Hi, I'd like you to start on a six-axis collaborative arm with an area vacuum gripper, for stacking cartons on pallets. Our dealers sell mobile palletizing stations to packing halls that have no room for a fenced cell. It has to lift 30 kg, in cartons from 400 x 200 mm up, with the tool hanging down, out to 1.55 m from the base axis and over 1.4 m of height. Our lift column does the rest of the height. Pallets stand on either side. Aim for six cartons a minute, each put down within 5 mm. We expect to sell 200 a year.

The column's head has four M12 bolts coming up on a 120 mm square, and two 8 mm pins 176 mm apart. It carries 120 kg of arm and gripper at most. The cabinet gives 48 V DC (40 A steady, 90 A for two seconds), 24 V DC and air at 6 bar. The tool face must be ISO 9409-1-63-4-M6. The halls are dusty and get splashed, so IP54, and nothing outside may snag cartons or film. If power or air fails, neither arm nor carton may come down, and we must be able to free a trapped person. We'll certify to ISO 10218-1, with the contact limits of ISO/TS 15066. The dealers' fitters have hand tools and no measuring gear: they should swap a faulty section on site within two hours and still place within those 5 mm.

Built cost should stay under 18,000 euros, gripper included. We have our own lathes, machining centres, press brake, paint booth and test bay. Nearby we can call on foundries, a forge, moulders, an extruder, platers, laser cutters, printing bureaus, rubber and gasket shops and a circuit-board assembler.

## Design

**From the far carton back to the shoulder**

The hardest place is 1.55 m out, at the top or bottom of the 1.4 m band. The tool axis stands 177 mm beside the base axis, so the wrist must get √(1,550² − 177²) = 1,540 mm out and 700 mm up or down: 1,692 mm from the shoulder. Links of 875 and 865 mm give 1,740, which keeps the elbow short of straight. They are nearly equal, so that the arm also folds back close to the column.

At full stretch with the tool hanging, the carton alone puts 30 × 9.81 × 1.74 = 512 N m on the shoulder. With the arm's own weight I estimate 1,090 N m. With the tool in line with the arm, the cups stand 421 mm further out and the total is about 1,200 N m. Palletizing doesn't need that pose, but the brakes must hold it.

A spring across the shoulder would carry part of this. But outside the arm it could catch cartons or film, and inside the joint it would take the room of gear or cables. The joints carry everything, and each turns ±180°. Folded far enough, the gripper would meet shoulder or forearm, so the controller keeps them apart.

**Three joint sizes**

One size throughout would be cheapest to stock. But the large joint's gear, motor, bearing and brake weigh 8.95 kg and the small one's 1.49 kg. Two large joints at the wrist would add 14.9 × 9.81 × 1.74 = 255 N m to a shoulder that has nothing to spare. So J1 and J2 are large, J3 and J4 medium, J5 and J6 small. J4 is medium because it also carries the forearm's bending. And a carton held out sideways asks 30 × 9.81 × 0.449 = 132 N m, about 150 with wrist and gripper, and the small joint gives 140 at best.

**Gears without backlash, hollow in the middle**

Planetary gears with 3 arcminutes of play would lose 1.5 mm at 1.74 m on the shoulder alone, and rarely leave a way for cables. I use strain wave cup sets of sizes 50, 40 and 25, each with a frameless motor on a hollow shaft.

- **J1:** 100 to 1, 770 N m rated and 1,050 peak. The load's inertia is 30 × 1.75² = 92 kg m², about 165 with the arm, so the peak gives at most 6.4 rad/s², before the rotor's own inertia takes its share.
- **J2:** 160 to 1, 1,096 rated against 1,090.
- **J3:** 160 to 1, 562 against about 525 with the tool in line.
- **J4:** 80 to 1, 302 against 150.
- **J5:** 160 to 1, 140 against 70 with a loaded tool 30° from hanging, the most that the controller allows, and the load's centre at the cups. With the tool level it would be 139. With the tool hanging the load's line passes through its axis.
- **J6:** 80 to 1, 77; it mainly turns the carton.

At rated torque J2 turns at 2,000 W / 11 N m / 160 = 1.14 rad/s, or 65°/s. J1 reaches 104°/s.

One crossed roller bearing carries each output. J1's is loaded most: 2 × 1,200 N m / 0.135 m = 18 kN, to be confirmed with the bearing maker.

**One stack, one chucking**

From the output inward stand bearing, gear, motor, brake, encoders and drive board, under a cap. The seats of bearing, circular spline and motor are bored in one chucking, so the gear needs no setting. Hubs are 7075, for their threads; motor shafts are 42CrMo4, and their land for the seal must be hardened, which the model doesn't call for yet. Motor plates and cans are turned from 6061 and sit on thermal paste in the housing, which takes the stator's heat past the gear.

Each hub drives the next link through a diamond-coated shim. J2's twelve M8 at 20 kN hold 12 × 20 × 0.4 × 47 mm = 4,500 N m, against a peak of 1,534.

**Castings, caps and the foot**

Milled from solid, a large housing starts as a block of about 27 kg. At 200 to 400 a year of each of five shapes, permanent dies cost too much. So the housings are sand cast in A356 on one core, with walls of 7, 5 and 4.5 mm, and only seats, faces and holes are machined. The caps are PC-ABS, moulded in two-part tools; 0.6° of draft and screws along the pull avoid slides.

The base is cast too. Its four M12 on a 162 mm square see up to 1,200 / 0.229 = 5.2 kN each, when the arm leans over a corner. They come up through a steel sub-plate, which carries the column's threads and pin holes.

**Links that a fitter can part**

Bolted flanges need screws all round, and access to each. Here a ferrule and a collar meet flange to flange, and a two-part band with 15° flanks wedges them together with four screws.

On the upper arm I estimate 80 kN on the flanges. On a ring of 101 to 119 mm they stay shut to at least 80 × 25.6 = 2,050 N m, against 1,350, and hold 80 × 0.4 × 55 = 1,760 N m of twist, against 1,050. On the forearm 47 kN holds about 830 N m, against 454. A dowel clocks each face with 0.03 mm of play: at 54 mm radius that is 0.5 mm at the end of the forearm.

The upper tube is 125 × 4 mm. The carton puts 294 N × 1.3 m = 383 N m on its middle and bends it by 383 N m × 494 mm / (69 GPa × 2.79 × 10⁶ mm⁴) = 1.0 mrad, or 1.3 mm at the wrist. Carbon tubes would be stiffer, but both aluminium tubes together weigh only 3.2 kg. There is little to save, and the cost aim settles it: drawn 6061, sawn and bonded.

**Cables that twist half a turn**

Power cable, bus cable and a 6 mm air hose run from joint to joint, and hose and a thin lead go on to the gripper, in a bore of 26 mm, or 12.5 at the wrist. A printed guide and clamp grip them at the drive board, so the twist ends before the plugs. Up to J4 the supply runs in 2 × 6 mm² on 90 A plugs, and thinner cable goes on to the wrist.

**Holding on when the power goes**

Spring brakes of 9, 4 and 1.1 N m hold 1,440, 640 and 176 N m at J2, J3 and J5, about 1.2 times the worst static load, taken at the cups. Stronger ones would throw the carton off the cups. In an ordinary stop the drives slow the arm first, and the brakes then close on a standing arm.

The gripper is an extruded chamber with the ejector inside. Eighteen cups at 42 N hold 756 N at 0.6 bar of vacuum, against a weight of 294 N. A non-return valve keeps the chamber shut if air fails.

**Built as three units**

J1 with J2, J4 with J3, and J6 with J5 are built, run and calibrated on the bench. The base, the forearm's root collar and the tool flange are screwed to their hubs from outside. The hub screws of J2, J3 and J5 lie under the gear, because the next housing blocks the outside. On site the links go between the units, bands are closed, cables are threaded and plugged, and caps go on last. A unit comes off the same way.

**Check against the brief**

- **30 kg with the tool hanging:** to be tested; with the wrist 1.54 m out J2 needs an estimated 1,000 N m of its rated 1,096, and 1.4 × 9.81 × 1.54 = 21 more once 28 cups make the gripper some 1.4 kg heavier. That leaves 7% on an estimate, so arm and gripper must be weighed. At full stretch J2 then passes its rating by 2%, J5 with the tool level needs 139 + 1.4 × 9.81 × 0.36 = 144 N m and passes its 140 even with the load's centre at the cups, and the reducers' rating for full life is lower, so their life over a palletizing cycle must be worked out. The pose in line with the arm is for an empty tool only. J1's output bearing is still to be confirmed.
- **1.55 m over 1.4 m of height:** met; at that distance the wrist covers 1.62 m of height.
- **Pallets on both sides:** met, ±180°. There are no hard stops; the controller limits travel. For ISO 10218-1 that limit must be safety-rated, or J1 needs stops; neither is in the model yet.
- **400 x 200 mm cartons:** met; the gripper is 320 x 136 mm over its silencers, and will be about 370 x 183 with 28 cups.
- **Six a minute, and 5 mm:** to be tested. Gear wind-up adds to the bending above.
- **Column and tool interfaces:** missed at the pins. The sub-plate has M12 threads on a 120 mm square and two pin holes 176 mm apart, but both are round with 0.03 mm of play, so one must become a slot. The tool face has the standard's threads and pilot, but a pressed pin in place of the standard's 6 mm H7 hole; the pin must move to the post. The rim is turned to 80 mm, because some tools centre on the rim.
- **120 kg:** met, 94 kg estimated.
- **Supply:** the voltages fit, and an estimated 4.9 bar reach the ejector, which needs 4. J1, J2 and J3 together can give 5,000 W, but 90 A bring only 4,320, so the controller must cap their sum; staying within 40 and 90 A is to be tested.
- **IP54:** to be tested. Every output has a lip seal and every cap a gasket. The output seals run on bare 7075 sleeves, which must be hard anodised against dust.
- **Nothing to snag:** met for cables and hoses, which all run inside. Two silencers stand 20 mm out of the gripper's front; to be tested with film.
- **Power or air failure:** missed for a carton that leaks, and for 30 kg at full speed. The brakes hold the arm with the tool hanging. With the tool level and 28 cups, a 30 kg carton more than about 2 × (176 − 144) / 294 = 0.22 m tall could overcome J5's. So the controller keeps a loaded tool within 30° of hanging, which halves the moment. How long a leaking carton stays up is to be tested. An air receiver and a 48 V buffer, still to be sized, must let the arm set it down first. If a brake bites at full speed it can ask 700 N of the cups, and all six at once 940 N. So full speed with 30 kg needs 0.75 bar, where the cups hold 945 N. That is no margin: the gripper must grow to 28 cups, which hold 1,470 N, 1.56 times 940. At 182 x 341 mm they still fit the smallest carton, but weigh on J2.
- **Freeing a person:** a hold-to-run key on the cabinet opens one brake at a time; to be tested. It needs 24 V, so the buyer must say whether the cabinet has a stand-by battery. An opened J2 or J3 sinks, damped only by its shorted motor; how fast must be worked out.
- **ISO 10218-1 and contact limits:** missed at full speed, else to be tested. Motor current and the two encoders of each joint sense a collision. But ISO/TS 15066 gives a chest 280 N, 25 N/mm and 40 kg. Against that the carton's 30 kg alone, 17.1 kg when the two masses are combined, allow 280 N / √(25 N/mm × 17.1 kg) = 0.43 m/s, and J1 makes 1.82 rad/s × 1.75 m = 3.2. Contact with a head must be prevented altogether, and the arm reaches that high. So scanners must slow the arm as someone comes near and stop it before anyone is in reach, at a cost in cartons a minute.
- **Two-hour swap:** to be tested. Dry, the bands' flanks would give about half the force, too little for J1's peak. They carry a bonded MoS2 film instead of paste, so that nobody can forget it. It cures in air, which leaves the 7075 its strength; the force it gives is still to be measured. A new output seal at J2, J3 or J5 means opening that gear on the bench. Placing within 5 mm after a swap is to be tested too; each dowel on the upper arm can take 0.5 mm of it.
- **18,000 euros:** not costed, which must be done before release. Shared joint sizes, sand castings, aluminium tubes and two board types serve it.

**To do next**

None of this is in the model that follows, and all of it holds up release:

1. Redraw the gripper for 28 cups, and work out how far J3 and J5 may then fold. With the other joints at zero, it would stand in the shoulder at 60° of J3, and in the forearm tube at 70° of J5.
2. Size receiver and buffer for the longest set-down. The ejector takes 150 l/min of air; what the drives draw is to be measured.
3. Choose the scanners, once the arm's stopping distance is measured.
4. Draw the slot in the sub-plate and the pin in the post, and call for hardened seal lands on the shafts and hard anodised sleeves.

design.py (build123d, millimetres) builds the pieces and their assembly, and ends with product, the parts list, where each made piece names the folder of its shop programs. Its other words: bodies: what moves as one, the first standing still; joins: how the copies of a body hold; joints: a tree, each at 0 in the pose drawn; couples: gears, screws, belts and cables; cables: drawn only; order: each copy with the way it comes from, and how far; show: about six seconds of the product at work; stands: false if it is held, hung or bolted down; mounted: what a wall, door or bench holds; yearly: how many are made in a year; spec: the ratings, loads, sizes and flows of such a product; drives: what moves each axis; tools: tool points with their payload; unit: two parts of one bought reducer or screw. Part 1 of 4:

FILE: design.py
"""Six-axis collaborative palletizing arm, 30 kg, with an area vacuum gripper."""

import math
from collections import namedtuple
from functools import cache

from build123d import *


# ---------------------------------------------------------------- fits and screws
LEAD = 0.5  # lead-in chamfer
EDGE = 0.4  # break of a cut edge that a hand meets
PLAY = 0.03  # clearance of a pilot, taken off the spigot
CAN_PLAY = 0.06  # and of the motor can's, the carrier's and the ferrules', which are large
GRIP = 0.02  # interference of a dowel
BALL_GRIP = 0.015  # and of a bearing ring
CENTRE_PLAY = 0.02  # of the three fits that centre a reducer: bearing and circular spline in the housing, flexspline on the hub; 0.03 off centre at worst
SLEEVE_PITCH, SLEEVE_LAND, SLEEVE_RELIEF, SLEEVE_PLAY = 1, 2.5, 2, 0.06  # the seal sleeve is a ring nut: its thread, centring land, relief and play
SPANNER_HOLES, SPANNER_D = 6, 3  # in its face, as deep as they are wide
CLAMP_GAP = 0.3  # the carrier stops short of the housing, so its screws clamp the outer ring whatever that ring's width
NECK_CORD, NECK_GROOVE = 1.5, (2, 0.9)  # O-ring that seals this gap; width and depth of its recess
SHIM = 0.2  # friction shim under a hub, and between the flanges of a link
PASTE = 0.2  # gap for thermal paste between motor and housing, on the diameter
FLOAT, SPRING_FREE, SPRING_DRAWN = 1.6, 3.2, 0.2  # wave spring behind the motor's rear bearing: fitted and free height; how far it is drawn into the ring
COVER_THICK, COVER_GAP, COVER_SCREW = 2.66, 0.15, 8  # the front bearing's cover stands clear of the plate, so its screws clamp the outer ring
SNAP_RING, SNAP_GROOVE = 1.5, 1.6  # in front of that bearing's inner ring: thickness, and width of its groove
SEAT_CORD, SEAT_GROOVE = 1, (1.3, 0.8)  # O-rings in a sliding seat (the motor's rear bearing, a ferrule's pilot); width and depth of their groove
BOND = 0.06  # adhesive gap, on the diameter
SEAM = 0.5  # running gap at a joint's seam
PILOT_LENGTH = 5
MARK_D, MARK_DEPTH, MARK_LENGTH = 1.6, 0.4, 9  # zero marks
PITCH = {2.5: 0.45, 3: 0.5, 4: 0.7, 5: 0.8, 6: 1, 8: 1.25, 10: 1.5, 12: 1.75, 14: 2}
RUN_OUT = {m: 2 * pitch for m, pitch in PITCH.items()}  # thread beyond a screw's tip
CORE = {2.5: 2.05, 3: 2.5, 4: 3.3, 5: 4.2, 6: 5, 8: 6.8, 10: 8.5, 12: 10.2, 14: 12}
CLEAR = {2.5: 2.9, 3: 3.4, 4: 4.5, 5: 5.5, 6: 6.6, 8: 9, 10: 11, 12: 13.5, 14: 15.5}
SINK = {3: 6, 4: 7.5, 5: 9.5, 6: 11, 8: 14, 10: 17.5, 12: 20}  # counterbores
HEAD = {2.5: 4.5, 3: 5.5, 4: 7, 5: 8.5, 6: 10, 8: 13, 10: 16, 12: 18, 14: 21}  # ISO 4762, class 12.9; screws in metal go in with thread locker
HEX_KEY = {2.5: 2, 3: 2.5, 4: 3, 5: 4, 6: 5, 8: 6, 10: 8, 12: 10, 14: 12}
G18, G18_PITCH, G18_CORE = 9.73, 0.907, 8.8  # ISO 228 G1/8

# ---------------------------------------------------------------- joint modules
# A joint's z runs from its output seam to its cap, and its branch points along +y.
# Each row holds the large, the medium and the small size.
MODULES = dict(
    name=("Large", "Medium", "Small"),
    barrel=(192, 164, 104),  # width of the oval barrel
    oval=(42, 50, 22),  # how far it is drawn out, away from the branch
    neck=(190, 160, 98),  # diameter of neck and branch
    front=(28, 30, 19),  # length of the neck
    front_round=(6, 8, 5),
    blend=(6, 6, 4),  # where the branch meets the barrel
    rise=(124, 112, 86),  # seam to the branch's axis
    branch=(115, 106, 70),  # joint axis to the branch's face
    cap_round=(14, 18, 10),
    cap_radius=(90, 76, 47.5),  # the cap screws, about the two centres of the oval
    cap_angle=(23, 17, 32),  # the far pair; the near pair stands at CAP_NEAR
    cap_m=(4, 4, 3),
    cap_screw=(14, 14, 12),  # length
    cap_cord=(1, 1, 0.8),  # O-ring under its head
    cap_stop=(7, 7, 5.6),  # pad under each screw, which sets the gasket's squeeze
    mark=(180, 270, 90),  # zero mark on the branch, from +x toward +z
    wall=(7, 5, 4.5),
    end_wall=(22, 18, 16),  # of the branch
    pilot=(76, 60, 28),  # joint face: pilot bore
    face_screws=((12, 8, 94), (12, 6, 76), (8, 5, 39.5)),  # joint face: count, thread, circle
    face_thread=(15, 12, 11.5),
    dowel=((8, 20), (6, 16), (4, 12)),  # ISO 2338
    dowel_depth=(12, 9, 7),
    hub_screw=(40, 40, 30),  # length
    hub_sink=(14, 11, 9),  # its counterbore, between the bearing's seat and the flexspline's threads
    collar_screw=(30, 25, 20),  # length
    liner=((30, 26), (30, 26), (16.5, 18)),  # cable liner: outside, length
    roller=((110, 160, 20), (90, 130, 16), (50, 80, 13)),  # crossed roller bearing
    sleeve_thread=(108, 88, 49),  # on the hub, in front of that bearing
    register=(3, 3, 5),  # how deep its outer ring stands in the housing
    carrier_screws=((12, 6, 173), (12, 5, 147), (12, 3, 90)),
    carrier_screw=((30, 10), (30, 9), (20, 6)),  # length and engagement
    output_seal=((125, 145, 8), (100, 120, 12), (60, 72, 8)),
    hub_rim=(4, 4, 3),
    gear=(50, 40, 25),  # strain wave size: pitch circle in tenths of an inch
    gear_length=(64, 53, 37),
    spline=((170, 22), (135, 17), (85, 10)),  # circular spline
    spline_screws=((12, 8, 150), (12, 6, 120), (12, 4, 75)),
    spline_screw=((40, 13), (35, 11), (22, 7)),  # length and engagement
    boss=((80, 40, 9), (64, 36, 8), (40, 20, 7)),  # flexspline's boss: outside, bore, thickness
    boss_screws=((8, 14, 60), (8, 10, 50), (8, 6, 30)),
    boss_screw=(25, 20, 16),
    bulkhead=(185, 158, 98),  # outside
    cup_room=(132, 106, 66),  # bore of the bulkhead
    wave_length=(19, 17, 13),
    tube=((26, 30, 28), (26, 30, 28), (12.5, 15, 14.2)),  # cable tube: bore, outside, end seats
    tube_bearing=((30, 37, 4), (30, 37, 4), (15, 21, 4)),  # 6706, 6702, and the lip seal of the same size
    shaft_bore=(34, 34, 18),
    shaft_chamber=(45, 45, None),  # the bore is widened under the rotor, for lightness
    nose=(45, 45, 25),  # seats of wave generator and brake disc
    circlip=((42.5, 1.85, 1.75), (42.5, 1.85, 1.75), (23.9, 1.3, 1.2)),  # DIN 471: groove, its width, ring
    key=((6, 14, 3.5), (6, 14, 3.5), (4, 10, 2.5)),  # DIN 6885 A: width, length, depth in the shaft
    shaft_seal=((48, 62, 8), (48, 62, 8), (28, 40, 7)),
    ball=((50, 65, 7), (50, 65, 7), (30, 42, 7)),  # 6810, 6806
    snap_ring=((49, 53.8), (49, 53.8), (29.2, 34)),  # groove, outside
    cover=(82, 82, 54),  # of the front bearing
    cover_screws=((6, 2.5, 73), (6, 2.5, 73), (6, 2.5, 47.5)),
    spring=((60, 64.5, 0.6, 4), (60, 64.5, 0.6, 4), (37, 41.5, 0.5, 3)),  # bore, outside, thickness, waves
    plate=((171, 14, 3), (142, 14, 3), (87, 10, 4)),  # motor plate: diameter, thickness, spigot
    stator=((132, 101, 50), (115, 87, 32), (70, 51, 20)),  # outside, bore, stack
    winding=(6.5, 6.5, 5),  # height of the end windings
    rotor_bore=(85, 72, 40),
    rotor_seat=(56, 56, 40),  # on the shaft
    rotor_stop=(4, 4, 1.5),  # thickness of the shaft's flange
    rotor_lip=(2, 2, 0),  # shoulder of the rotor's hub; the small rotor sits on the shaft itself
    can=((146, 171, 8), (125, 142, 7), (74, 87, 4)),  # outside, flange, flange thickness
    can_screws=((4, 4, 158), (4, 4, 134), (4, 3, 80.5)),
    can_screw=(16, 14, 10),
    seat_end=(50, 42, 24),  # toward the branch, where the motor's seat in the housing ends and leaves a way for the cables
    grommet=((4.2, 6.5, 8.5, 5), (4.2, 6.5, 8.5, 5), (2, 4, 5.5, 3)),  # of a motor lead: bore, hole, flange, length
    bridge=((84, 16), (84, 13), (44, 6)),  # heat bridge from the board's power stage to the housing: width of its pad, thickness
    bridge_front=(56, 56, 36),  # from the axis
    bridge_foot=(8, 8, 5),
    ledge=((176, 20, 22), (188, 14, 18), (130, 9, 13)),  # the two ledges that it stands on: height, width, spot face
    bridge_screws=((4, 16, 146), (4, 16, 122), (3, 10, 64)),  # thread, length, spacing
    brake=((125, 22), (110, 22), (70, 19)),
    brake_screws=((3, 4, 113), (3, 4, 98), (3, 3, 60)),
    brake_screw=(30, 30, 25),
    ring=((42, 48, 64), (42, 48, 64), (24, 29, 42)),  # motor encoder ring: bore, recess, outside
    standoff_circle=(90, 90, 58),
    board=((58, 45, 38), (58, 45, 38), (38, 22, 24)),  # drive board: radius, drawn out by, centre hole
    guide_mouth=(None, None, (14, 4.5)),  # one opening under the guide where cables and hose leave the tube too close for walls between them
    board_notch=(6, 6, 2),  # how far that hole is drawn out, under the cables
    clamp=((19, 9), (19, 9), (10, 7)),  # cable clamp: from the axis to its straight edge, height
    clamp_screws=((3, 16), (3, 16), (2.2, 12)),  # diameter, length
    clamp_pair=((15, 25), (15, 25), (7.5, 14)),  # the two beside the cables: distance from the axis, spacing
    clamp_third=((15, 4), (15, 4), (7.8, -5.2)),  # the one beside the hose
    board_flat=(51, 51, 33),  # its edge on the branch side
    plug=((30, 24, 11), (30, 24, 11), (16, 13, 8)),  # power plugs: width, length, height
    plug_pins=((20, 10, 4.5), (20, 10, 4.5), (10, 5, 2)),  # their three power pins: distance behind the mouth, pitch, hole
    branch_plug=(46, 46, 28),  # its mouth, from the axis
    riser=(79, 70.5, 42.5),  # where the harness climbs beside the motor
    hose_ways=((340, 125), (340, 125), (270, 120)),  # the way that the hose leaves the clamp, and the way that it enters its union
    union_lift=(11, 11, 13),  # the union's height over the board
    power_d=(8, 8, 4.5),  # cables
    bus_d=(4, 4, 3),
    phase_d=(4, 3.4, 1.8),  # each of three motor leads
)
CAP_NEAR = 60
CAP_DRAFT = 0.6
CAP_WALL, CAP_SEAT, CAP_COLUMN = 3, 5, 1.8  # wall, floor under a screw, wall round it
CAP_RIBS, CAP_RIB, CAP_TOOTH, CAP_PLAY = (25, -60), 1.5, (2.5, 4), 1.2  # angles of the near and far pair, thickness, tooth's width and length
CAP_ROOT = 0.8  # fillet where ribs and columns meet the wall
CAP_SPOT_FACE = 8.5
GASKET, FOAM, NITRILE = 1, 1.5, 1.2  # the gap, and the free thickness of the caps' and the gripper's gaskets
BOSS_LENGTH, BOSS_WALL = 18, 2  # of the cap screws' bosses
LEDGE_THICK, CORE_STOCK = 14, 3  # under the heat bridge; what the core leaves to be cut from ledges and motor's seat
CORE_ROUND = 3  # inside corners of the housings
SPLINE_PILOT = 5  # depth of the circular spline's seat
PLATE_PILOT = 2
CAN_END = 10
TUBE_SEAT = 16
LINER_PLAY, LINER_BARB, LINER_GROOVE, LINER_SLIT = 0.1, 0.3, 3, 2.4
AIR_GAP = 0.6
LEAD_ANGLES, GROMMET_SQUEEZE = (260, 270, 280, 290), 0.2  # three phases and the winding's thermistor
GUIDE_ARM, GUIDE_POST, GUIDE_RIM, GUIDE_PLAY, CABLE_SQUEEZE = (6, 3.5), 7, 1.5, 0.6, 0.3  # cable guide
COMB_TOOTH = 1.5
PAD, PAD_GAP = 2, 1.5  # thermal pad, free and fitted
HOSE_LIFT, HOSE_WAY, HOSE_NOTCH = 8, 7.5, 6.5  # the hose's crest over the board, its hole in the guide, and where it comes out of the clamp
HOSE_UNION, HOSE_WAIST = (10.4, 28), (8.4, 5)  # straight push-in union, and its waist: diameter, length
CLIP_ARM, CLIP_WALL, CLIP_BARB, CLIP_PLAY = (5, 3), 1.6, 0.5, 0.2  # the arm of the clamp that holds it
STANDOFF, STANDOFF_HEX, STANDOFF_STUD, STANDOFF_HOLE = 8, 5.5, 6, 3.2  # M3 x 8
PCB = 1.6
Plug = namedtuple("Plug", "body rows key")  # width, length, height; each row's distance behind the mouth, pitch, hole and pins; where its key stands across it
SIGNAL_PLUG, BRAKE_PLUG = Plug((10, 7, 6), ((5, 1.25, 0.6, 7),), 0), Plug((6, 8, 5), ((6, 2, 0.8, 2),), 0)
SIGNAL_ROW, MOTOR_KEY = (2.54, 0.8), 0.3  # pitch and hole of a power plug's small pins; the motor's plug has its key to one side
SIGNAL_D, HOSE_D = 1.8, 6
BEND = 3.2  # cables' bend radius, in diameters


class Module:
    """One size of joint, with the heights of its stack above the seam."""

    def __init__(self, column, **changes):
        vars(self).update({name: row[column] for name, row in MODULES.items()} | changes)
        self.roller_top = self.front + self.register
        self.carrier_top = self.front - CLAMP_GAP
        self.roller_z = self.roller_top - self.roller[2]
        self.roller_lip = (self.roller[0] + self.roller[1]) / 2 + 4
        self.land_z = self.roller_z - SLEEVE_LAND
        self.thread_top = self.land_z - SLEEVE_RELIEF
        self.relief = self.sleeve_thread - 1.5 * SLEEVE_PITCH
        self.sleeve_step = self.land_z - SLEEVE_RELIEF / 2
        self.seal_z = 2 * SEAM
        self.hub_top = self.roller_top + self.hub_rim
        self.hub_end = self.hub_top + 4
        self.face_grip = self.face_thread - RUN_OUT[self.face_screws[1]]
        self.hub_seat = self.hub_screw - self.face_grip
        self.collar_floor = self.collar_screw - self.face_grip
        self.carrier_thread = self.carrier_screw[1] + RUN_OUT[self.carrier_screws[1]]
        self.spline_thread = self.spline_screw[1] + RUN_OUT[self.spline_screws[1]]
        self.boss_thread = self.boss_screw - self.boss[2] + RUN_OUT[self.boss_screws[1]]
        self.can_thread = self.can_screw - self.can[2] + RUN_OUT[self.can_screws[1]]
        self.liner_top = self.liner[1] - PILOT_LENGTH
        self.liner_groove = self.liner_top - LINER_GROOVE - 1
        self.carrier_seat = self.front + self.carrier_screw[1] - self.carrier_screw[0]
        self.pitch_circle = round(2.54 * self.gear, 1)
        self.spline_top = self.hub_top + self.gear_length
        self.spline_z = self.spline_top - self.spline[1]
        self.spline_recess = round(self.pitch_circle + 5)
        self.spline_seat = self.spline_z - self.spline_screw[1] + self.spline_screw[0]
        self.floor = self.spline_z + SPLINE_PILOT
        self.plate_z = self.spline_top - PLATE_PILOT
        self.wave_top = self.plate_z - 1
        self.wave_z = self.wave_top - self.wave_length
        self.nose_z = self.wave_z - 7
        self.can_z = self.spline_top + self.plate[1]
        self.seat, self.seat_top = self.plate[0] + PASTE, self.can_z + self.can[2]
        self.motor_way = self.plate[0] + 1
        self.plate_top = self.can_z + self.plate[2]
        self.ball_z = self.plate_top - self.ball[2]
        self.ball_lip = self.ball[1] - 4
        self.plate_face = self.plate_top - COVER_GAP
        self.cover_thread = round(COVER_SCREW - COVER_THICK + RUN_OUT[self.cover_screws[1]], 1)
        self.snap_z = self.ball_z - SNAP_GROOVE
        self.journal_z = self.snap_z - SNAP_RING
        self.stack_z = self.plate_top + self.winding + 2.5
        self.stack_top = self.stack_z + self.stator[2]
        self.rotor_z = self.stack_z - self.rotor_lip
        self.chamber_ends = (self.stack_z, self.stack_top + self.winding)
        self.lead_z = self.stack_top + self.grommet[1] / 2 + 1.25
        self.lead_depth = (self.can[0] - self.stator[0]) / 2 + 4
        self.rear_ball_z = self.stack_top + self.winding + 3.5
        self.creep_z = self.rear_ball_z + (self.ball[2] - SEAT_GROOVE[0]) / 2
        self.brake_z = self.rear_ball_z + CAN_END
        self.brake_top = self.brake_z + self.brake[1]
        self.key_z = (self.wave_z + self.wave_length / 2, self.brake_z + self.brake[1] / 2 - 1)
        self.shaft_top = self.brake_top + 4
        self.reader_z = self.brake_top + STANDOFF
        self.tube_top = self.reader_z - 1
        self.guide_z = self.reader_z + PCB
        self.board_z = self.guide_z + STANDOFF
        self.board_top = self.board_z + PCB
        self.clamp_z = self.board_top + GUIDE_RIM
        self.bridge_top = self.board_z - PAD_GAP
        self.bridge_back = self.bridge_front + self.bridge[1]
        self.bridge_thread = self.bridge_screws[1] - self.bridge_foot + RUN_OUT[self.bridge_screws[0]]
        self.power_plug, self.motor_plug = [Plug(self.plug, ((*self.plug_pins, 3), (0.35 * self.plug_pins[0], *SIGNAL_ROW, pins)), key) for pins, key in ((6, 0), (2, MOTOR_KEY))]


LARGE, MEDIUM, SMALL = Module(0), Module(1), Module(2)
# Faces whose screws go in through the neck of a link's coupling, or through the tool's pilot bore
SHOULDER_FACE = Module(0, pilot=68, face_screws=(12, 8, 85))
FOREARM_FACE = Module(1, pilot=52, face_screws=(12, 6, 68))
WRIST_ROOT = Module(2, pilot=32, face_screws=(12, 5, 70))  # it carries J4's peak of 454 N m: twelve M5 at 8 kN hold 504 N m by friction
FLANGE_FACE = Module(2, pilot=23, face_screws=(8, 4, 31), face_thread=9)
Parting = namedtuple("Parting", "height slant top")  # of a cap: where it parts on the axis, at what slant, and where it ends
J1_PARTING, J2_PARTING, MEDIUM_PARTING = Parting(211, 20, 260), Parting(238, 0, 260), Parting(223, 0, 249)
J5_PARTING, J6_PARTING = Parting(176, 0, 189), Parting(140, 0, 186)

# ---------------------------------------------------------------- links
UPPER_ARM, FOREARM = 875, 865  # J2 to J3, J3 to J5
UPPER_TUBE, FORE_TUBE = 125, 93
UPPER_WALL, FORE_WALL = 4, 3
UPPER_BAND, UPPER_GROOVE = 137, (134, 50, 65)  # the bands, and their groove: diameter, from, to
UPPER_SHOULDER, UPPER_COLLAR, UPPER_HOLES = 42, 77, 57.5  # from the housing: where a band begins, where it ends, and its holes
SHOULDER_CONE, ELBOW_CONE = (9, 40), (7, 41)
COLLAR_CORE = 112  # a ring pocket in the joint face lightens each of these cones, and leaves this tube under the neck
SHOULDER_POCKET, ELBOW_POCKET = ((176, 10), (158, 20), (142, 30)), ((146, 15), (136, 30))  # its steps: diameter, depth
FORE_BAND, ROOT_GROOVE = 109, (107, 46.5, 48)
ROOT_CONE, ROOT_WAIST, ROOT_SHOULDER, ROOT_COLLAR, ROOT_HOLES = (4, 19), 104, 25, 61, 41
WRIST_CONE, WRIST_SHOULDER, WRIST_SEAM, WRIST_COLLAR, WRIST_HOLES = (6, 18), 74.5, 1, 105, 83
BAND_HOLE = (4, 1.5)  # for the pin spanner that turns a band to its place: diameter, depth
BAND_PLAY, BAND_SLIT, BAND_ROOM = 0.3, 1.5, 0.5  # at a band's ends, between its halves, and over necks and flanges
FLANGE_TIP, FLANK, FERRULE_LIP, FERRULE_PILOT = 5, 15, 3, 3  # a flange's thickness and slant; the shoulder under the tube, the pilot's wall
LINK_DOWEL, LINK_DOWEL_DEPTH, LINK_SLOT_DEPTH = (4, 8), 4, 4.3
# bore, neck and flange of collar and ferrule; the band's outside, its screws' thread, length, distance from the axis and spacing, and their seats; the dowel's radius;
# the fillet at both ends of the neck, and the chamfer of the band's bore that clears it
Coupling = namedtuple("Coupling", "bore neck flange band m screw offset spacing seat dowel root relief")
UPPER_COUPLING = Coupling(100, 111, 120, UPPER_BAND, 5, 20, 61.5, 21.6, 11, 54, 2, 1.2)
FORE_COUPLING = Coupling(80, 89, 97, FORE_BAND, 4, 16, 49, 19.4, 9, 44, 0, 0.3)
UPPER_PLUG, FORE_PLUG, PLUG_WALL, PLUG_TAPER = 50, 42, 3, 15  # the ferrules' bonded ends
WRIST_HOLLOW = (101, 18, 66)  # in the wrist collar: diameter, from, to
WRIST_MARK = 215  # zero mark across the wrist collar's seam
TUBE_GLUE = 0.6  # on the diameter: the epoxy takes up the drawn tube's +-0.35 while a jig holds both ferrules by their pilots and slots

# ---------------------------------------------------------------- base
SUB_PLATE, SUB_ROUND = (256, 220), 10
SUB_THICK, SUB_SINK = 19.05, 12.5
COLUMN_BOLTS, COLUMN_M = 120, 12  # square of threads for the lift column
FOOT, FOOT_THICK, FOOT_ROUND, FOOT_BOLTS, FOOT_M = 200, 22, 5, 162, 12
FOOT_DOWELS, COLUMN_DOWELS = [(-88, 60), (88, 60)], [(0, -88), (0, 88)]  # the pins of a large joint face
SUB_POCKET = (146, 14)  # under the drum
BASE_HEIGHT = 114
RIVET_HOLE, RIVET_ANGLES, RIVET_Z = (2.5, 4), (200, 216), 93  # in the drum, for a rating plate
DRAFT = 1  # on the drum
BASE_WALL, BASE_ROOF, BASE_DRAFT = 8, 22, 2
PORT_WIDTH, PORT_TOP, PORT_FACE = 110, 52, 102  # the connector boss
PORT_Z, SOCKET_Y, UNION_Y, PORT_SCREWS = 28, 13, -23, 88
SOCKET_M, SOCKET_PITCH, UNION_M, UNION_PITCH = 32, 1.5, 12, 1
SHEET, SHEET_BEND = 1.52, 1.6
BOX_FROM, BOX_TO, BOX_WIDTH, BOX_HEIGHT, BOX_SKIRT = 93, 279, 204, 55, 1
TONGUE, TONGUE_ARC = 116, 97.5
TAB_WIDTH, TAB_HOLE = 32, 11
BOX_HOLE, BOX_HOLE_X, BOX_HOLE_Z, BOX_SCREWS = 26, 156, 21, (213, 251)
BRACKET_Z, BRACKET_TOP, BRACKET_TO = 3, 51.5, 257
CLINCH_HOLE = 4.2

# ---------------------------------------------------------------- tool
TOOL_DRUM, TOOL_LENGTH, TOOL_FACE = 27, 36, 80
TOOL_SCREWS, TOOL_PILOT, TOOL_DOWEL = (4, 6, 63), 40, 6  # ISO 9409-1-63-4-M6
TOOL_THREAD, TOOL_DOWEL_DEPTH, TOOL_WELL = 15, 8, 39.5  # the well takes the hub's screws
POST, POST_LENGTH, POST_HEAD, POST_FOOT, POST_ROOT = 40, 184, 12, 11, 1
POST_BORE, POST_ACCESS, POST_MOUTH = 25, 10, (33, 10)  # the mouth takes the gripper's two fittings
POST_SCREW, POST_SINK = 25, 13.44  # ISO 10642 M6: length and head
ADAPTER, ADAPTER_THICK = 110, 14
ADAPTER_PILOT, ADAPTER_SINK, SLOT_SINK = 42, 6.5, 5.5
BODY_WIDTH, BODY_HEIGHT, BODY_LENGTH, BODY_ROUND = 136, 51, 280, 5
CHAMBER, CHAMBER_ROOF, CHAMBER_FLOOR = 112, 6, 7
SLOT_X, SLOT, SLOT_LIP, SLOT_ROOM, SLOT_DEPTH = 46, 6.2, 3, 11, 9.5  # slot 6 of aluminium profiles
SIDE_SLOT_Z, SIDE_SLOT, SIDE_LIP, SIDE_DEPTH = -28, 7, 2, 7
END_THICK, END_SCREW_X, END_SCREW_Z, END_SINK, END_NOTCH = 9, 62, (-13, -43), 5, (16, 5)
EXHAUST_X, EXHAUST_Z, EXHAUST_D, EXHAUST_LENGTH = 27.5, -26, 12, 20
EJECTOR, EJECTOR_PORTS = (72, 70, 24), 14  # its air inlet and its socket lie to each side of the middle
VENT_D, VENT_DROP, VENT_DEPTH = 3, 8, 6  # from the ejector's sensor through the front plate to the open air
UNION_X, TOOL_SOCKET_X, TOOL_SOCKET_M, TOOL_SOCKET_PITCH, TOOL_PLUG = -8.5, 10.5, 8, 1, (9, 20)  # in the gripper's roof, with room for a socket wrench on each
POST_COIL, CHAMBER_LOOP = (8, 60, 2), 90  # slack of hose and tool lead: radius, pitch and turns in the post; length of their loops in the chamber
CUP_ROWS, CUP_PITCH = (3, 6), (47, 50)
CUP_D, CUP_HEIGHT, CUP_NUT, CUP_NUT_HEIGHT = 41, 43, 24, 7
UP, DOWN = (Align.CENTER, Align.CENTER, Align.MIN), (Align.CENTER, Align.CENTER, Align.MAX)


# ================================================================ features
def outline(corners):
    """Corners (diameter, z) or (diameter, z, chamfer) of a closed half section, as points (radius, z)."""
    plain, points = [Vector(c[0] / 2, c[1]) for c in corners], []
    for k, corner in enumerate(corners):
        beside = (plain[k - 1], plain[(k + 1) % len(plain)])
        ends = [plain[k] + (p - plain[k]).normalized() * corner[2] for p in beside] if len(corner) > 2 else [plain[k]]
        points += [(p.X, p.Y) for p in ends]
    return points


def half_section(corners):
    with BuildSketch(Plane.XZ, mode=Mode.PRIVATE) as section:
        with BuildLine():
            Polyline(*outline(corners), close=True)
        make_face()
    return section.sketch


def ring_section(bore, outside, z, height, edge=0.3):
    return half_section([(bore, z, edge), (outside, z, edge), (outside, z + height, edge), (bore, z + height, edge)])


def oval(width, drawn_out, z):
    with BuildSketch(Plane.XY.offset(z), mode=Mode.PRIVATE) as section:
        with Locations((0, -drawn_out / 2)):
            SlotCenterToCenter(drawn_out, width, rotation=90)
    return section.sketch


def polar(radius, angle):
    return radius * math.cos(math.radians(angle)), radius * math.sin(math.radians(angle))


def circle_of(screws, start=0):
    count, _, diameter = screws
    return [polar(diameter / 2, start + k * 360 / count) for k in range(count)]


def square_of(x, y):
    return [(x / 2, y / 2), (-x / 2, y / 2), (-x / 2, -y / 2), (x / 2, -y / 2)]


def facing_up(z):
    return Plane.XY.offset(z)


def facing_down(z):
    return Plane((0, 0, z), x_dir=(1, 0, 0), z_dir=(0, 0, -1))


def radial(radius, angle, z):
    return Plane((*polar(radius, angle), z), x_dir=(0, 0, 1), z_dir=(*polar(1, angle), 0))


def holes(face, spots, diameter, depth):
    with Locations(face):
        with Locations(*spots):
            Cylinder(diameter / 2, depth, align=DOWN, mode=Mode.SUBTRACT)


def tapped(face, spots, m, depth):
    """Blind threads, drilled three pitches deeper."""
    holes(face, spots, m, depth)
    holes(face, spots, CORE[m], depth + 3 * PITCH[m])


def counterbored(face, spots, m, sink, depth):
    holes(face, spots, CLEAR[m], depth)
    holes(face, spots, SINK[m], sink)


def mark_spot(diameter, angle):
    return polar(diameter / 2 + MARK_D / 2 - MARK_DEPTH, angle)


def dowel_spots(j):
    """One dowel on the screws' circle, between two of them."""
    return [(0, j.face_screws[2] / 2)]


def slot_depth(j):
    return j.dowel[1] - j.dowel_depth + 1


def slot_size(dowel):
    return dowel[0] + 1, dowel[0] + PLAY


def slot_floor(j, z):
    """Its x lies along the radius."""
    return Plane((*dowel_spots(j)[0], z + slot_depth(j)), x_dir=(0, 1, 0), z_dir=(0, 0, -1))


def dowel_slot(dowel, floor, depth):
    """The pilot centres a face; the dowel, in this slot, only clocks it."""
    with BuildSketch(floor, mode=Mode.PRIVATE) as slot:
        SlotOverall(*slot_size(dowel))
    extrude(slot.sketch, amount=depth, mode=Mode.SUBTRACT)


def face_spots(j):
    return circle_of(j.face_screws, 180 / j.face_screws[0])


def joint_face(j, face):
    """What a hub or a collar is screwed to: a circle of threads and a dowel hole."""
    tapped(face, face_spots(j), j.face_screws[1], j.face_thread)
    holes(face, dowel_spots(j), j.dowel[0] - GRIP, j.dowel_depth)


def through_face(j, face):
    """What is screwed to a tapped hub from behind: a circle of clearance holes, and the dowel's hole."""
    holes(face, face_spots(j), CLEAR[j.face_screws[1]], j.collar_floor)
    holes(face, dowel_spots(j), j.dowel[0] - GRIP, j.dowel_depth)


# ================================================================ housings and caps
def parting_plane(parting):
    return Plane.XY.offset(parting.height).rotated((parting.slant, 0, 0))


def parting_z(parting, y):
    return parting.height + y * math.tan(math.radians(parting.slant))


def branch_face(j):
    """Its y points to the output."""
    return Plane((0, j.branch, j.rise), x_dir=(1, 0, 0), z_dir=(0, 1, 0))


def cap_spots(j):
    near, far = polar(j.cap_radius, CAP_NEAR), polar(j.cap_radius, -j.cap_angle)
    return [(side * x, y) for x, y in (near, (far[0], far[1] - j.oval)) for side in (1, -1)]


def cap_thread_z(parting, y):
    """On a slant the threads start from a spot face."""
    return parting_z(parting, y - CAP_SPOT_FACE / 2 - 1)


def cap_thread(j):
    return 2 * j.cap_m + 2


def cap_seat_z(parting, y):
    return parting_z(parting, y) + GASKET + CAP_SEAT


def spline_spots(j):
    return circle_of(j.spline_screws, 45 + 180 / j.spline_screws[0])


def bridge_spots(j):
    return [(side * j.bridge_screws[2] / 2, -(j.bridge_front + j.bridge_back) / 2) for side in (1, -1)]


def housing_body(j, height):
    with BuildPart(mode=Mode.PRIVATE) as body:
        extrude(oval(j.barrel, j.oval, j.front), amount=height - j.front)
        fillet(body.edges().group_by(Axis.Z)[0], j.front_round)
        with Locations(branch_face(j)):
            Cylinder(j.neck / 2, j.branch, align=DOWN)
        fillet(body.edges().filter_by(GeomType.BSPLINE), j.blend)
    return body.part


def housing_room(j, parting, height):
    """The cored room: barrel, branch, the motor's seat, and the pocket beside the gear's bulkhead."""
    inside = j.barrel - 2 * j.wall
    with BuildPart(mode=Mode.PRIVATE) as room:
        with Locations(branch_face(j).offset(-j.end_wall)):
            Cylinder(j.neck / 2 - j.wall, j.branch - j.end_wall, align=DOWN)
        split(bisect_by=facing_up(j.floor), keep=Keep.TOP)
        fillet([edge for edge in room.edges() if edge.center().Y > 1], CORE_ROUND)
        with Locations((0, j.seat_end, j.seat_top)):
            Box(j.barrel, j.barrel, j.seat_top, align=(Align.CENTER, Align.MAX, Align.MAX), mode=Mode.SUBTRACT)
        with Locations((0, 0, j.floor)):
            Cylinder(j.seat / 2 - CORE_STOCK, j.seat_top - j.floor, align=UP)
        with BuildPart() as barrel:
            extrude(oval(inside, j.oval, j.seat_top), amount=height - j.seat_top)
            fillet(barrel.faces().sort_by(Axis.Z)[0].edges(), CORE_ROUND)
        with BuildPart() as pocket:
            with BuildSketch(facing_up(j.front + j.wall)):
                with Locations((0, -j.oval)):
                    Circle(inside / 2 - 1)
                Circle(j.bulkhead / 2, mode=Mode.SUBTRACT)
            extrude(amount=j.seat_top + CORE_ROUND - j.front - j.wall)
            fillet(pocket.edges().filter_by(Axis.Z).group_by(Axis.Y)[-1], j.wall - 0.5)
            fillet(pocket.faces().sort_by(Axis.Z)[0].edges(), CORE_ROUND)
        for x, y in cap_spots(j):
            with Locations((x, y, parting_z(parting, y) - BOSS_LENGTH)):
                Cylinder(j.cap_m / 2 + BOSS_WALL, height, align=UP, mode=Mode.SUBTRACT)
        with BuildSketch(facing_up(j.ledge[0] + CORE_STOCK)):
            for x, y in bridge_spots(j):
                SlotCenterPoint((2 * x, y), (x, y), j.ledge[1])
        extrude(amount=-LEDGE_THICK - CORE_STOCK, mode=Mode.SUBTRACT)
    return room.part


def gear_well(j):
    """Bores of the bulkhead, cut in one chucking: the output bearing's seat and shoulder, room for the cup, circular spline's seat."""
    ring, spline = j.roller[1] + CENTRE_PLAY, j.spline[0] + CENTRE_PLAY
    return [(ring + 0.6, j.front), (ring, j.front + 0.3), (ring, j.roller_top), (j.roller_lip, j.roller_top),
            (j.roller_lip, j.roller_top + 2), (j.cup_room, j.roller_top + 2), (j.cup_room, j.spline_z),
            (spline, j.spline_z), (spline, j.floor - LEAD), (spline + 2 * LEAD, j.floor)]


def motor_seat(j):
    """Takes the motor plate and the can's flange, on thermal paste: the stator's heat reaches the barrel without crossing the gear."""
    return [(j.seat, j.floor), (j.seat, j.seat_top - LEAD), (j.seat + 4 * LEAD, j.seat_top + LEAD)]


def housing(j, parting):
    with BuildPart() as shell:
        add(housing_body(j, parting.top))
        chamfer(shell.faces().filter_by(Axis.Y).sort_by(Axis.Y)[-1].edges(), EDGE)
        add(housing_room(j, parting, parting.top + 1), mode=Mode.SUBTRACT)
        split(bisect_by=parting_plane(parting), keep=Keep.BOTTOM)
        revolve(half_section([(0, j.front), *gear_well(j), *motor_seat(j), (0, j.seat_top + LEAD)]), Axis.Z, mode=Mode.SUBTRACT)
        holes(facing_up(j.ledge[0] + CORE_STOCK), bridge_spots(j), j.ledge[2], CORE_STOCK)
        tapped(facing_up(j.ledge[0]), bridge_spots(j), j.bridge_screws[0], j.bridge_thread)
        tapped(facing_down(j.front), circle_of(j.carrier_screws, 15), j.carrier_screws[1], j.carrier_thread)
        tapped(facing_up(j.spline_z), spline_spots(j), j.spline_screws[1], j.spline_thread)
        holes(branch_face(j), [(0, 0)], j.pilot, j.end_wall + 1)
        with Locations(branch_face(j)):
            Cone(j.pilot / 2, j.pilot / 2 + LEAD, LEAD, align=DOWN, mode=Mode.SUBTRACT)
        joint_face(j, branch_face(j))
        holes(branch_face(j), [mark_spot(j.neck, -j.mark)], MARK_D, MARK_LENGTH)
        for x, y in cap_spots(j):
            face = facing_up(cap_thread_z(parting, y))
            if parting.slant:
                holes(face.offset(5), [(x, y)], CAP_SPOT_FACE, 5)
            tapped(face, [(x, y)], j.cap_m, cap_thread(j))
    return shell.part


def cap_rim(parting):
    return parting_plane(parting).offset(GASKET * math.cos(math.radians(parting.slant)))


def drawn(length):
    """What the cap's draft adds to a width over a length."""
    return 2 * length * math.tan(math.radians(CAP_DRAFT))


def cap_body(j, parting, wall=0):
    """The cap's outside, or the hollow inside its wall; it is as wide as the barrel on the joint's axis."""
    low = parting_z(parting, -j.barrel) - 10
    with BuildPart(mode=Mode.PRIVATE) as body:
        extrude(oval(j.barrel - 2 * wall + drawn(parting.height - low), j.oval, low), amount=parting.top - wall - low, taper=CAP_DRAFT)
        fillet(body.faces().sort_by(Axis.Z)[-1].edges(), j.cap_round - wall)
    return body.part


def cap_wells(j, parting):
    """The four wells of the screw heads."""
    with BuildPart(mode=Mode.PRIVATE) as wells:
        for x, y in cap_spots(j):
            low, radius = cap_seat_z(parting, y), SINK[j.cap_m] / 2
            with Locations((x, y, low)):
                Cone(radius, radius + drawn(parting.top - low) / 2, parting.top - low, align=UP)
    return wells.part


def cap_columns(j, parting):
    """One round each screw's well, joined to the wall."""
    with BuildPart(mode=Mode.PRIVATE) as columns:
        for x, y in cap_spots(j):
            low, outward = cap_seat_z(parting, y) - 2 * CAP_SEAT, Vector(x, y + j.oval * (y < 0))
            with BuildSketch(Plane((x, y, low), x_dir=outward, z_dir=(0, 0, 1))):
                SlotCenterPoint((j.wall, 0), (2 * j.wall, 0), SINK[j.cap_m] + 2 * CAP_COLUMN)
            extrude(amount=parting.top - low, taper=-CAP_DRAFT)
    return columns.part


def cap_ribs(j, parting, bore):
    with BuildPart(mode=Mode.PRIVATE) as ribs:
        for centre, angle in zip((0, -j.oval), CAP_RIBS):
            depth = parting.top - parting_z(parting, centre + polar(bore / 2, angle)[1]) + 2 * CAP_TOOTH[1]
            with BuildSketch(Plane((0, centre, parting.top - depth)).rotated((0, 0, angle))):
                with Locations((bore / 2 - CAP_TOOTH[0], 0)):
                    Rectangle(2 * j.wall, CAP_RIB, align=(Align.MIN, Align.CENTER))
            extrude(amount=depth, taper=-CAP_DRAFT)
        mirror(about=Plane.YZ)
    return ribs.part


def cap(j, parting):
    """Moulded cover on a foam gasket, with four screw columns that stand on the housing, and four ribs whose teeth centre it in the barrel."""
    rim, bore = cap_rim(parting), j.barrel - 2 * j.wall - 2 * CAP_PLAY
    ribs = cap_ribs(j, parting, bore)
    with BuildPart() as cover:
        add(cap_body(j, parting))
        with BuildPart(mode=Mode.SUBTRACT) as hollow:
            add(cap_body(j, parting, CAP_WALL))
            add([cap_columns(j, parting), ribs], mode=Mode.SUBTRACT)
            fillet(hollow.edges(Select.NEW), CAP_ROOT)
        split(bisect_by=rim, keep=Keep.TOP)
        with BuildPart():
            add(ribs)
            extrude(oval(bore, j.oval, j.floor), amount=parting.top - j.floor, mode=Mode.INTERSECT)
            split(bisect_by=rim, keep=Keep.BOTTOM)
            split(bisect_by=rim.offset(-CAP_TOOTH[1]), keep=Keep.TOP)
        with Locations(*[(x, y, cap_thread_z(parting, y)) for x, y in cap_spots(j)]):
            Cone((j.cap_stop - drawn(CAP_SEAT)) / 2, j.cap_stop / 2, CAP_SEAT, align=UP)
        add(cap_wells(j, parting), mode=Mode.SUBTRACT)
        with Locations(*[(x, y, cap_seat_z(parting, y)) for x, y in cap_spots(j)]):
            Cone((CLEAR[j.cap_m] + drawn(3 * CAP_SEAT)) / 2, CLEAR[j.cap_m] / 2, 3 * CAP_SEAT, align=DOWN, mode=Mode.SUBTRACT)
    return cover.part


def gasket_place(parting):
    return parting_plane(parting).location


def gasket_sizes(j, parting):
    """Stretch along y on a slant, and the screw holes in the gasket's own plane."""
    stretch = 1 / math.cos(math.radians(parting.slant))
    return stretch, [(x, y * stretch) for x, y in cap_spots(j)]


def cap_gasket(j, parting):
    """Closed-cell foam, drawn free; the cap squeezes it by a third."""
    stretch, spots = gasket_sizes(j, parting)
    hole = stretch * j.cap_stop / 2 + 0.1
    with BuildPart() as gasket:
        with BuildSketch():
            for radius, mode in ((j.barrel / 2 - 0.3, Mode.ADD), (j.barrel / 2 - j.wall, Mode.SUBTRACT)):
                with Locations((0, 0), (0, -j.oval * stretch)):
                    if parting.slant:
                        Ellipse(radius, radius * stretch, mode=mode)
                    else:
                        Circle(radius, mode=mode)
                with Locations((0, -j.oval * stretch / 2)):
                    Rectangle(2 * radius, j.oval * stretch, mode=mode)
            with Locations(*spots):
                Circle(hole + 1.2)
                Circle(hole, mode=Mode.SUBTRACT)
        extrude(amount=FOAM)
    return gasket.part


# ================================================================ output side of a joint
def carrier_section(j):
    seal_top, seat, recess, recess_z = j.seal_z + j.output_seal[2], j.roller[1] + CAN_PLAY, j.roller[1] + 2 * NECK_GROOVE[0], j.carrier_top - NECK_GROOVE[1]
    return [(j.output_seal[1], SEAM, LEAD), (j.neck, SEAM, LEAD), (j.neck, j.carrier_top, EDGE), (recess, j.carrier_top), (recess, recess_z),
            (seat, recess_z, 0.3), (seat, j.roller_z), (j.roller_lip, j.roller_z), (j.roller_lip, seal_top), (j.output_seal[1], seal_top)]


def carrier_marks(j):
    return [mark_spot(j.neck, angle) for angle in ((0, 270) if j is SMALL else (0,))]


def carrier(j):
    """The neck: it clamps the output bearing's outer ring in the housing, and holds the seal."""
    with BuildPart() as neck:
        revolve(half_section(carrier_section(j)), Axis.Z)
        counterbored(facing_down(SEAM), circle_of(j.carrier_screws, 15), j.carrier_screws[1], j.carrier_seat - SEAM, j.front - SEAM)
        holes(facing_down(SEAM), carrier_marks(j), MARK_D, MARK_LENGTH)
    return neck.part


def hub_section(j):
    pilot, spigot, tube_z = j.pilot - PLAY, j.boss[1] - CENTRE_PLAY, j.hub_end - TUBE_SEAT
    journal, rim, way, groove_z = j.roller[0] + BALL_GRIP, j.output_seal[0] - 2, j.tube[0] + SEAM, j.liner_groove
    return [(j.liner[0], -PILOT_LENGTH, LEAD), (pilot, -PILOT_LENGTH, LEAD), (pilot, SHIM), (j.sleeve_thread, SHIM, 0.7),
            (j.sleeve_thread, j.thread_top), (j.relief, j.thread_top), (j.relief, j.land_z), (journal, j.land_z, 0.3),
            (journal, j.roller_top), (rim, j.roller_top), (rim, j.hub_top, LEAD), (spigot, j.hub_top), (spigot, j.hub_end, LEAD),
            (j.tube[2], j.hub_end, 0.3), (j.tube[2], tube_z), (way, tube_z), (way, j.liner_top), (j.liner[0], j.liner_top),
            (j.liner[0], groove_z + LINER_GROOVE), (j.liner[0] + 1, groove_z + LINER_GROOVE), (j.liner[0] + 1, groove_z), (j.liner[0], groove_z)]


def boss_spots(j):
    return circle_of(j.boss_screws)


def hub(j, threaded=False):
    """Joins the flexspline to the next link, through the output bearing. threaded: its screws come from the link's side."""
    with BuildPart() as body:
        revolve(half_section(hub_section(j)), Axis.Z)
        if threaded:
            tapped(facing_down(SHIM), face_spots(j), j.face_screws[1], j.face_thread)
        else:
            holes(facing_up(j.hub_top), face_spots(j), CLEAR[j.face_screws[1]], j.hub_top - SHIM)
            holes(facing_up(j.hub_top), face_spots(j), j.hub_sink, j.hub_top - j.hub_seat)
        tapped(facing_up(j.hub_top), boss_spots(j), j.boss_screws[1], j.boss_thread)
        dowel_slot(j.dowel, slot_floor(j, SHIM), slot_depth(j))
    return body.part


def seal_sleeve_section(j):
    land = j.roller[0] + SLEEVE_PLAY
    return [(j.sleeve_thread, SEAM), (j.output_seal[0], SEAM, LEAD), (j.output_seal[0], j.roller_z, 1), (land, j.roller_z, 0.3), (land, j.sleeve_step), (j.sleeve_thread, j.sleeve_step)]


def spanner_spots(j):
    return circle_of((SPANNER_HOLES, SPANNER_D, (j.sleeve_thread + j.output_seal[0]) / 2))


def seal_sleeve(j):
    """Ring nut that clamps the bearing's inner ring to the hub's rim; the lip seal runs on it."""
    # It stands clear of the link, so the hub's screws press only the shim. Compound locks and seals its thread.
    with BuildPart() as sleeve:
        revolve(half_section(seal_sleeve_section(j)), Axis.Z)
        holes(facing_down(SEAM), spanner_spots(j), SPANNER_D, SPANNER_D)
    return sleeve.part

def cable_liner_section(j):
    outside, barb, barb_z = j.liner[0] - LINER_PLAY, j.liner[0] + 2 * LINER_BARB, j.liner_groove + 0.2
    return [(j.tube[0], -PILOT_LENGTH, 1.2), (outside, -PILOT_LENGTH), (outside, barb_z), (barb, barb_z), (barb, barb_z + 0.8), (j.liner[0] - 0.8, j.liner_top), (j.tube[0], j.liner_top, 0.3)]


def cable_liner(j):
    """Slit sleeve that clips into the hub and keeps the cables off its edge."""
    with BuildPart() as liner:
        revolve(half_section(cable_liner_section(j)), Axis.Z)
        Box(LINER_SLIT, j.liner[0], 2 * j.liner[1], align=(Align.CENTER, Align.MIN, Align.CENTER), mode=Mode.SUBTRACT)
    return liner.part


def cable_tube_section(j):
    bore, outside, seat = j.tube[0], j.tube[1] - PLAY, j.tube[2]
    low, ring_z = j.hub_end - TUBE_SEAT, j.shaft_top + SEAM
    return [(bore, low, 0.2), (seat - BOND, low, 0.3), (seat - BOND, j.nose_z - 3), (outside, j.nose_z - 1), (outside, ring_z, 0.3),
            (seat - BOND, ring_z), (seat - BOND, j.tube_top, 0.3), (bore, j.tube_top, 0.2)]


def cable_tube(j):
    """Shields the cables from the motor shaft and brings the output's angle to the encoder."""
    # One bearing steadies its far end. The thin root yields (0.4 kN/mm there), so 1 mrad of tilt at the output puts under 100 N on that bearing.
    with BuildPart() as tube:
        revolve(half_section(cable_tube_section(j)), Axis.Z)
    return tube.part


# ================================================================ motor side of a joint
def motor_plate_section(j):
    seal_top, front, rear = j.plate_z + j.shaft_seal[2], j.spline_recess - PLAY, j.stator[0] + BOND - CAN_PLAY
    return [(j.shaft_seal[1], j.plate_z, LEAD), (front, j.plate_z, LEAD), (front, j.spline_top), (j.plate[0], j.spline_top, 0.3), (j.plate[0], j.can_z, 0.3),
            (rear, j.can_z), (rear, j.plate_face, LEAD), (j.ball[1], j.plate_face, 0.3), (j.ball[1], j.ball_z), (j.shaft_seal[1] - 2, j.ball_z),
            (j.shaft_seal[1] - 2, seal_top), (j.shaft_seal[1], seal_top)]


def can_spots(j):
    return circle_of(j.can_screws, 45)


def motor_plate(j):
    """Closes the gear, and holds the shaft's seal and front bearing."""
    # Only the bearing's turning inner ring is pressed. Its outer ring sits line to line, and the cover clamps it.
    with BuildPart() as plate:
        revolve(half_section(motor_plate_section(j)), Axis.Z)
        counterbored(facing_up(j.plate_top), spline_spots(j), j.spline_screws[1], j.plate_top - j.spline_seat, j.plate_top - j.spline_top)
        tapped(facing_up(j.can_z), can_spots(j), j.can_screws[1], j.can_thread)
        tapped(facing_up(j.plate_face), circle_of(j.cover_screws), j.cover_screws[1], j.cover_thread)
    return plate.part


def bearing_cover(j):
    """Clamps the front bearing's outer ring in the motor plate: this bearing takes the wave generator's thrust both ways."""
    with BuildPart() as cover:
        with BuildSketch():
            Circle(j.cover / 2)
            Circle(j.ball_lip / 2, mode=Mode.SUBTRACT)
        extrude(amount=COVER_THICK)
        holes(facing_up(COVER_THICK), circle_of(j.cover_screws), CLEAR[j.cover_screws[1]], COVER_THICK)
    return cover.part


def motor_can_section(j):
    bore, flange_top, ball_top = j.stator[0] + BOND, j.can_z + j.can[2], j.rear_ball_z + j.ball[2] + FLOAT
    seat, groove, groove_top = j.ball[1] + PLAY, j.ball[1] + 2 * SEAT_GROOVE[1], j.creep_z + SEAT_GROOVE[0]
    return [(bore, j.can_z, LEAD), (j.can[1], j.can_z, 0.3), (j.can[1], flange_top, 0.3), (j.can[0], flange_top), (j.can[0], j.brake_z, LEAD),
            (j.ball_lip, j.brake_z, 0.3), (j.ball_lip, ball_top), (seat, ball_top),
            (seat, groove_top), (groove, groove_top), (groove, j.creep_z), (seat, j.creep_z), (seat, j.rear_ball_z, LEAD),
            (j.stator[0] - 3, j.rear_ball_z), (j.stator[0] - 3, j.stack_top), (bore, j.stack_top)]


def brake_spots(j):
    return circle_of(j.brake_screws, 90)


def lead_faces(j):
    return [radial(j.can[0] / 2, angle, j.lead_z) for angle in LEAD_ANGLES]


def motor_can(j):
    """Holds the stator and carries the brake. The rear bearing slides in it against a spring, and an O-ring keeps it from creeping."""
    with BuildPart() as can:
        revolve(half_section(motor_can_section(j)), Axis.Z)
        holes(facing_up(j.can_z + j.can[2]), can_spots(j), CLEAR[j.can_screws[1]], j.can[2])
        holes(facing_up(j.brake_z), brake_spots(j), j.brake_screws[1], CAN_END)
        for face in lead_faces(j):
            holes(face, [(0, 0)], j.grommet[1], j.lead_depth)
    return can.part


def bridge_outline(j):
    """In x and z: a beam on two feet, arched over the can and the brake where these reach under it."""
    m, low = j.bridge_screws[0], j.ledge[0]
    toe, flank = j.bridge_screws[2] / 2 + m + 1, j.bridge_screws[2] / 2 - m - 4
    right = [(toe, low), (toe, low + j.bridge_foot), (flank, low + j.bridge_foot), (j.bridge[0] / 2 + 1, j.bridge_top)]
    if j.brake[0] / 2 > j.bridge_front:
        brake, can = (math.ceil(math.sqrt(d**2 / 4 - j.bridge_front**2)) + 3 for d in (j.brake[0], j.can[0]))
        right = [(brake, j.brake_top + 2), (can, j.brake_z + 2), (can, low), *right[:3], (flank, j.brake_top - 10), right[3]]
    with BuildSketch(mode=Mode.PRIVATE) as profile:
        with BuildLine():
            Polyline(*right, *[(-x, z) for x, z in right[::-1]], close=True)
        make_face()
        fillet([corner for corner in profile.vertices() if low < corner.Y < j.bridge_top - 1 and abs(corner.X) < toe - 1], 3.5)
    return profile.sketch


def heat_bridge(j):
    """Leads the heat of the board's power stage into the housing's wall; it touches neither motor nor brake."""
    with BuildPart() as bridge:
        with BuildSketch(Plane.XZ.offset(j.bridge_front)):
            add(bridge_outline(j))
        extrude(amount=j.bridge[1])
        holes(facing_up(j.ledge[0] + j.bridge_foot), bridge_spots(j), CLEAR[j.bridge_screws[0]], j.bridge_foot)
    return bridge.part


def rotor_hub_section(j):
    seat = j.rotor_bore - BOND
    return [(j.rotor_seat, j.rotor_z, LEAD), (seat + 4, j.rotor_z, 0.3), (seat + 4, j.stack_z), (seat, j.stack_z), (seat, j.stack_top, LEAD), (j.rotor_seat, j.stack_top, LEAD)]


def rotor_hub(j):
    """Carries the magnet ring on the shaft."""
    with BuildPart() as body:
        revolve(half_section(rotor_hub_section(j)), Axis.Z)
    return body.part


def motor_shaft_section(j):
    nose, land, journal, seat = j.nose - PLAY, j.shaft_seal[0], j.ball[0] + BALL_GRIP, j.rotor_seat - BOND
    recess, deep = j.tube_bearing[1] - BALL_GRIP, j.tube_bearing[2]
    collar, rotor_z, rotor_top, ball_top = j.ball[0] + 3, j.rotor_z, j.stack_top, j.rear_ball_z + j.ball[2]
    groove_z, ring = j.wave_z - j.circlip[1], j.ring[0] - BOND
    return [(recess, j.nose_z, 0.3), (nose, j.nose_z, LEAD), (nose, groove_z), (j.circlip[0], groove_z), (j.circlip[0], j.wave_z), (nose, j.wave_z),
            (nose, j.wave_top), (land, j.wave_top, LEAD), (land, j.journal_z), (journal, j.journal_z, 0.3),
            (journal, j.snap_z), (j.snap_ring[0], j.snap_z), (j.snap_ring[0], j.ball_z), (journal, j.ball_z), (journal, j.plate_top), (collar, j.plate_top),
            (collar, rotor_z - j.rotor_stop), (seat + 4, rotor_z - j.rotor_stop, 0.3), (seat + 4, rotor_z, 0.3), (seat, rotor_z), (seat, rotor_top, LEAD), (collar, rotor_top),
            (collar, j.rear_ball_z), (journal, j.rear_ball_z), (journal, ball_top, LEAD), (nose, ball_top), (nose, j.brake_top, 0.3), (ring, j.brake_top),
            (ring, j.shaft_top, 0.3), (recess, j.shaft_top, 0.3), (recess, j.shaft_top - deep), (j.shaft_bore, j.shaft_top - deep),
            (j.shaft_bore, j.nose_z + deep), (recess, j.nose_z + deep)]


def key_face(j, z):
    """The floor of a keyway."""
    return radial(j.nose / 2 - j.key[2], 0, z)


def motor_shaft(j):
    """Hollow shaft for wave generator, rotor, brake disc and encoder ring."""
    with BuildPart() as shaft:
        revolve(half_section(motor_shaft_section(j)), Axis.Z)
        if j.shaft_chamber:
            low, high = j.chamber_ends
            holes(facing_up(high), [(0, 0)], j.shaft_chamber, high - low)
        with BuildSketch(*[key_face(j, z) for z in j.key_z]):
            SlotOverall(j.key[1], j.key[0])
        extrude(amount=j.key[2] + 1, mode=Mode.SUBTRACT)
    return shaft.part


def standoff_spots(j):
    return circle_of((3, 3, j.standoff_circle), 30)


def board_hole(j, z, play=0):
    with BuildSketch(facing_up(z), mode=Mode.PRIVATE) as hole:
        with Locations((-j.board_notch / 2, 0)):
            SlotCenterToCenter(j.board_notch, j.board[2] - play)
    return hole.sketch


def drive_board(j):
    """Servo drive: 48 V bridge, two-channel stop of torque and brake, encoder and CAN interfaces."""
    radius, drawn_out, _ = j.board
    with BuildPart() as board:
        extrude(oval(2 * radius, drawn_out, 0), amount=PCB)
        split(bisect_by=Plane.XZ.offset(-j.board_flat), keep=Keep.TOP)
        extrude(board_hole(j, 0), amount=PCB, mode=Mode.SUBTRACT)
        holes(facing_up(PCB), standoff_spots(j), STANDOFF_HOLE, PCB)
        for use, (x, y, angle) in plug_places(j).items():
            for row in plug_kinds(j)[use].rows:
                holes(Plane((x, y, PCB)).rotated((0, 0, angle)), pin_spots(row), row[2], PCB)
    return board.part


def pin_spots(row):
    back, pitch, _, pins = row
    return [(-back, (k - (pins - 1) / 2) * pitch) for k in range(pins)]


def plug_kinds(j):
    return {"branch": j.power_plug, "tube": j.power_plug, "motor": j.motor_plug, "encoder": SIGNAL_PLUG, "brake": BRAKE_PLUG}


def plug_places(j):
    """Each plug's mouth on the board (x, y), and the way that its cable leaves."""
    radius, drawn_out, _ = j.board
    bend = BEND * j.power_d
    return {"branch": (0, j.branch_plug, 90), "tube": (-bend - j.tube[0] / 8 - 1, 0, 0), "motor": (0, 3 - radius - drawn_out, 270),
            "encoder": (radius - 2, 0, 0), "brake": (radius - 2, -13, 0)}


def lane(j, kind):
    """Where a cable lies in the cable tube."""
    aside = j.tube[0] / 8 + 1
    return {"power": (-aside, -0.18 * j.tube[0]), "bus": (-aside, 0.2 * j.tube[0]), "air": (0.23 * j.tube[0], 0)}[kind]


def crest(j, kind):
    """The height at which a cable lies level over the board, and its bend radius."""
    return (j.board_top + HOSE_LIFT, BEND * HOSE_D) if kind == "air" else (j.board_top + j.plug[2] / 2, BEND * j.power_d)


def riser_lanes(j):
    """The x and the diameter of each cable where it climbs beside the motor."""
    return {"power": (-(j.power_d + COMB_TOOTH) / 2, j.power_d), "bus": ((j.bus_d + COMB_TOOTH) / 2, j.bus_d), "air": (j.bus_d + (HOSE_D + 3 * COMB_TOOTH) / 2, HOSE_D)}


def hose_turn(j):
    """From its crest the hose turns left and rises to its union: the points of this turn, each with its heading."""
    (z, r), (leaves, enters) = crest(j, "air"), j.hose_ways
    centre, sweep = Vector(lane(j, "air")) + Vector(polar(r, leaves)) + Vector(polar(r, leaves + 90)), (enters - leaves) % 360
    return [(centre + Vector(*polar(r, leaves - 90 + share * sweep), z + share * (j.union_lift - HOSE_LIFT)), Vector(polar(1, leaves + share * sweep))) for share in (0, 0.5, 1)]


def union_place(j, level=0):
    """The middle of the hose's union; z runs along it, and x points up."""
    mouth, heading = hose_turn(j)[-1]
    return Plane(mouth + heading * HOSE_UNION[1] / 2 - Vector(0, 0, level), x_dir=(0, 0, 1), z_dir=heading)


def clamp_spots(j):
    return [(-j.clamp_pair[0], side * j.clamp_pair[1] / 2) for side in (1, -1)] + [j.clamp_third]


def cable_channels(j, level=0):
    """They follow the bend of cables and hose out of the tube, and are narrower than these."""
    for kind, diameter, heading in (("power", j.power_d, 180), ("bus", j.bus_d, 180), ("air", HOSE_D, j.hose_ways[0])):
        z, r = crest(j, kind)
        with Locations(Plane(Vector(*lane(j, kind), z - r - level) + Vector(polar(r, heading))).rotated((0, 0, heading))):
            Torus(r, (diameter - CABLE_SQUEEZE) / 2, rotation=(90, 0, 0), mode=Mode.SUBTRACT)


def cable_window(j):
    """Opens the cables' channels into beds: with the clamp off, the cables are threaded straight up, contacts first, and laid over."""
    (x, power_y), bus_y, (z, r) = lane(j, "power"), lane(j, "bus")[1], crest(j, "power")
    near, far = power_y - (j.power_d + GUIDE_PLAY) / 2, bus_y + (j.bus_d + GUIDE_PLAY) / 2
    with BuildSketch(Plane.XZ.offset(-far), mode=Mode.PRIVATE) as window:
        with Locations((x - r, z - r)):
            Rectangle(lane(j, "air")[0] - x + r, r, align=(Align.MIN, Align.MIN))
            Circle(r, mode=Mode.SUBTRACT)
    extrude(window.sketch, amount=far - near, mode=Mode.SUBTRACT)
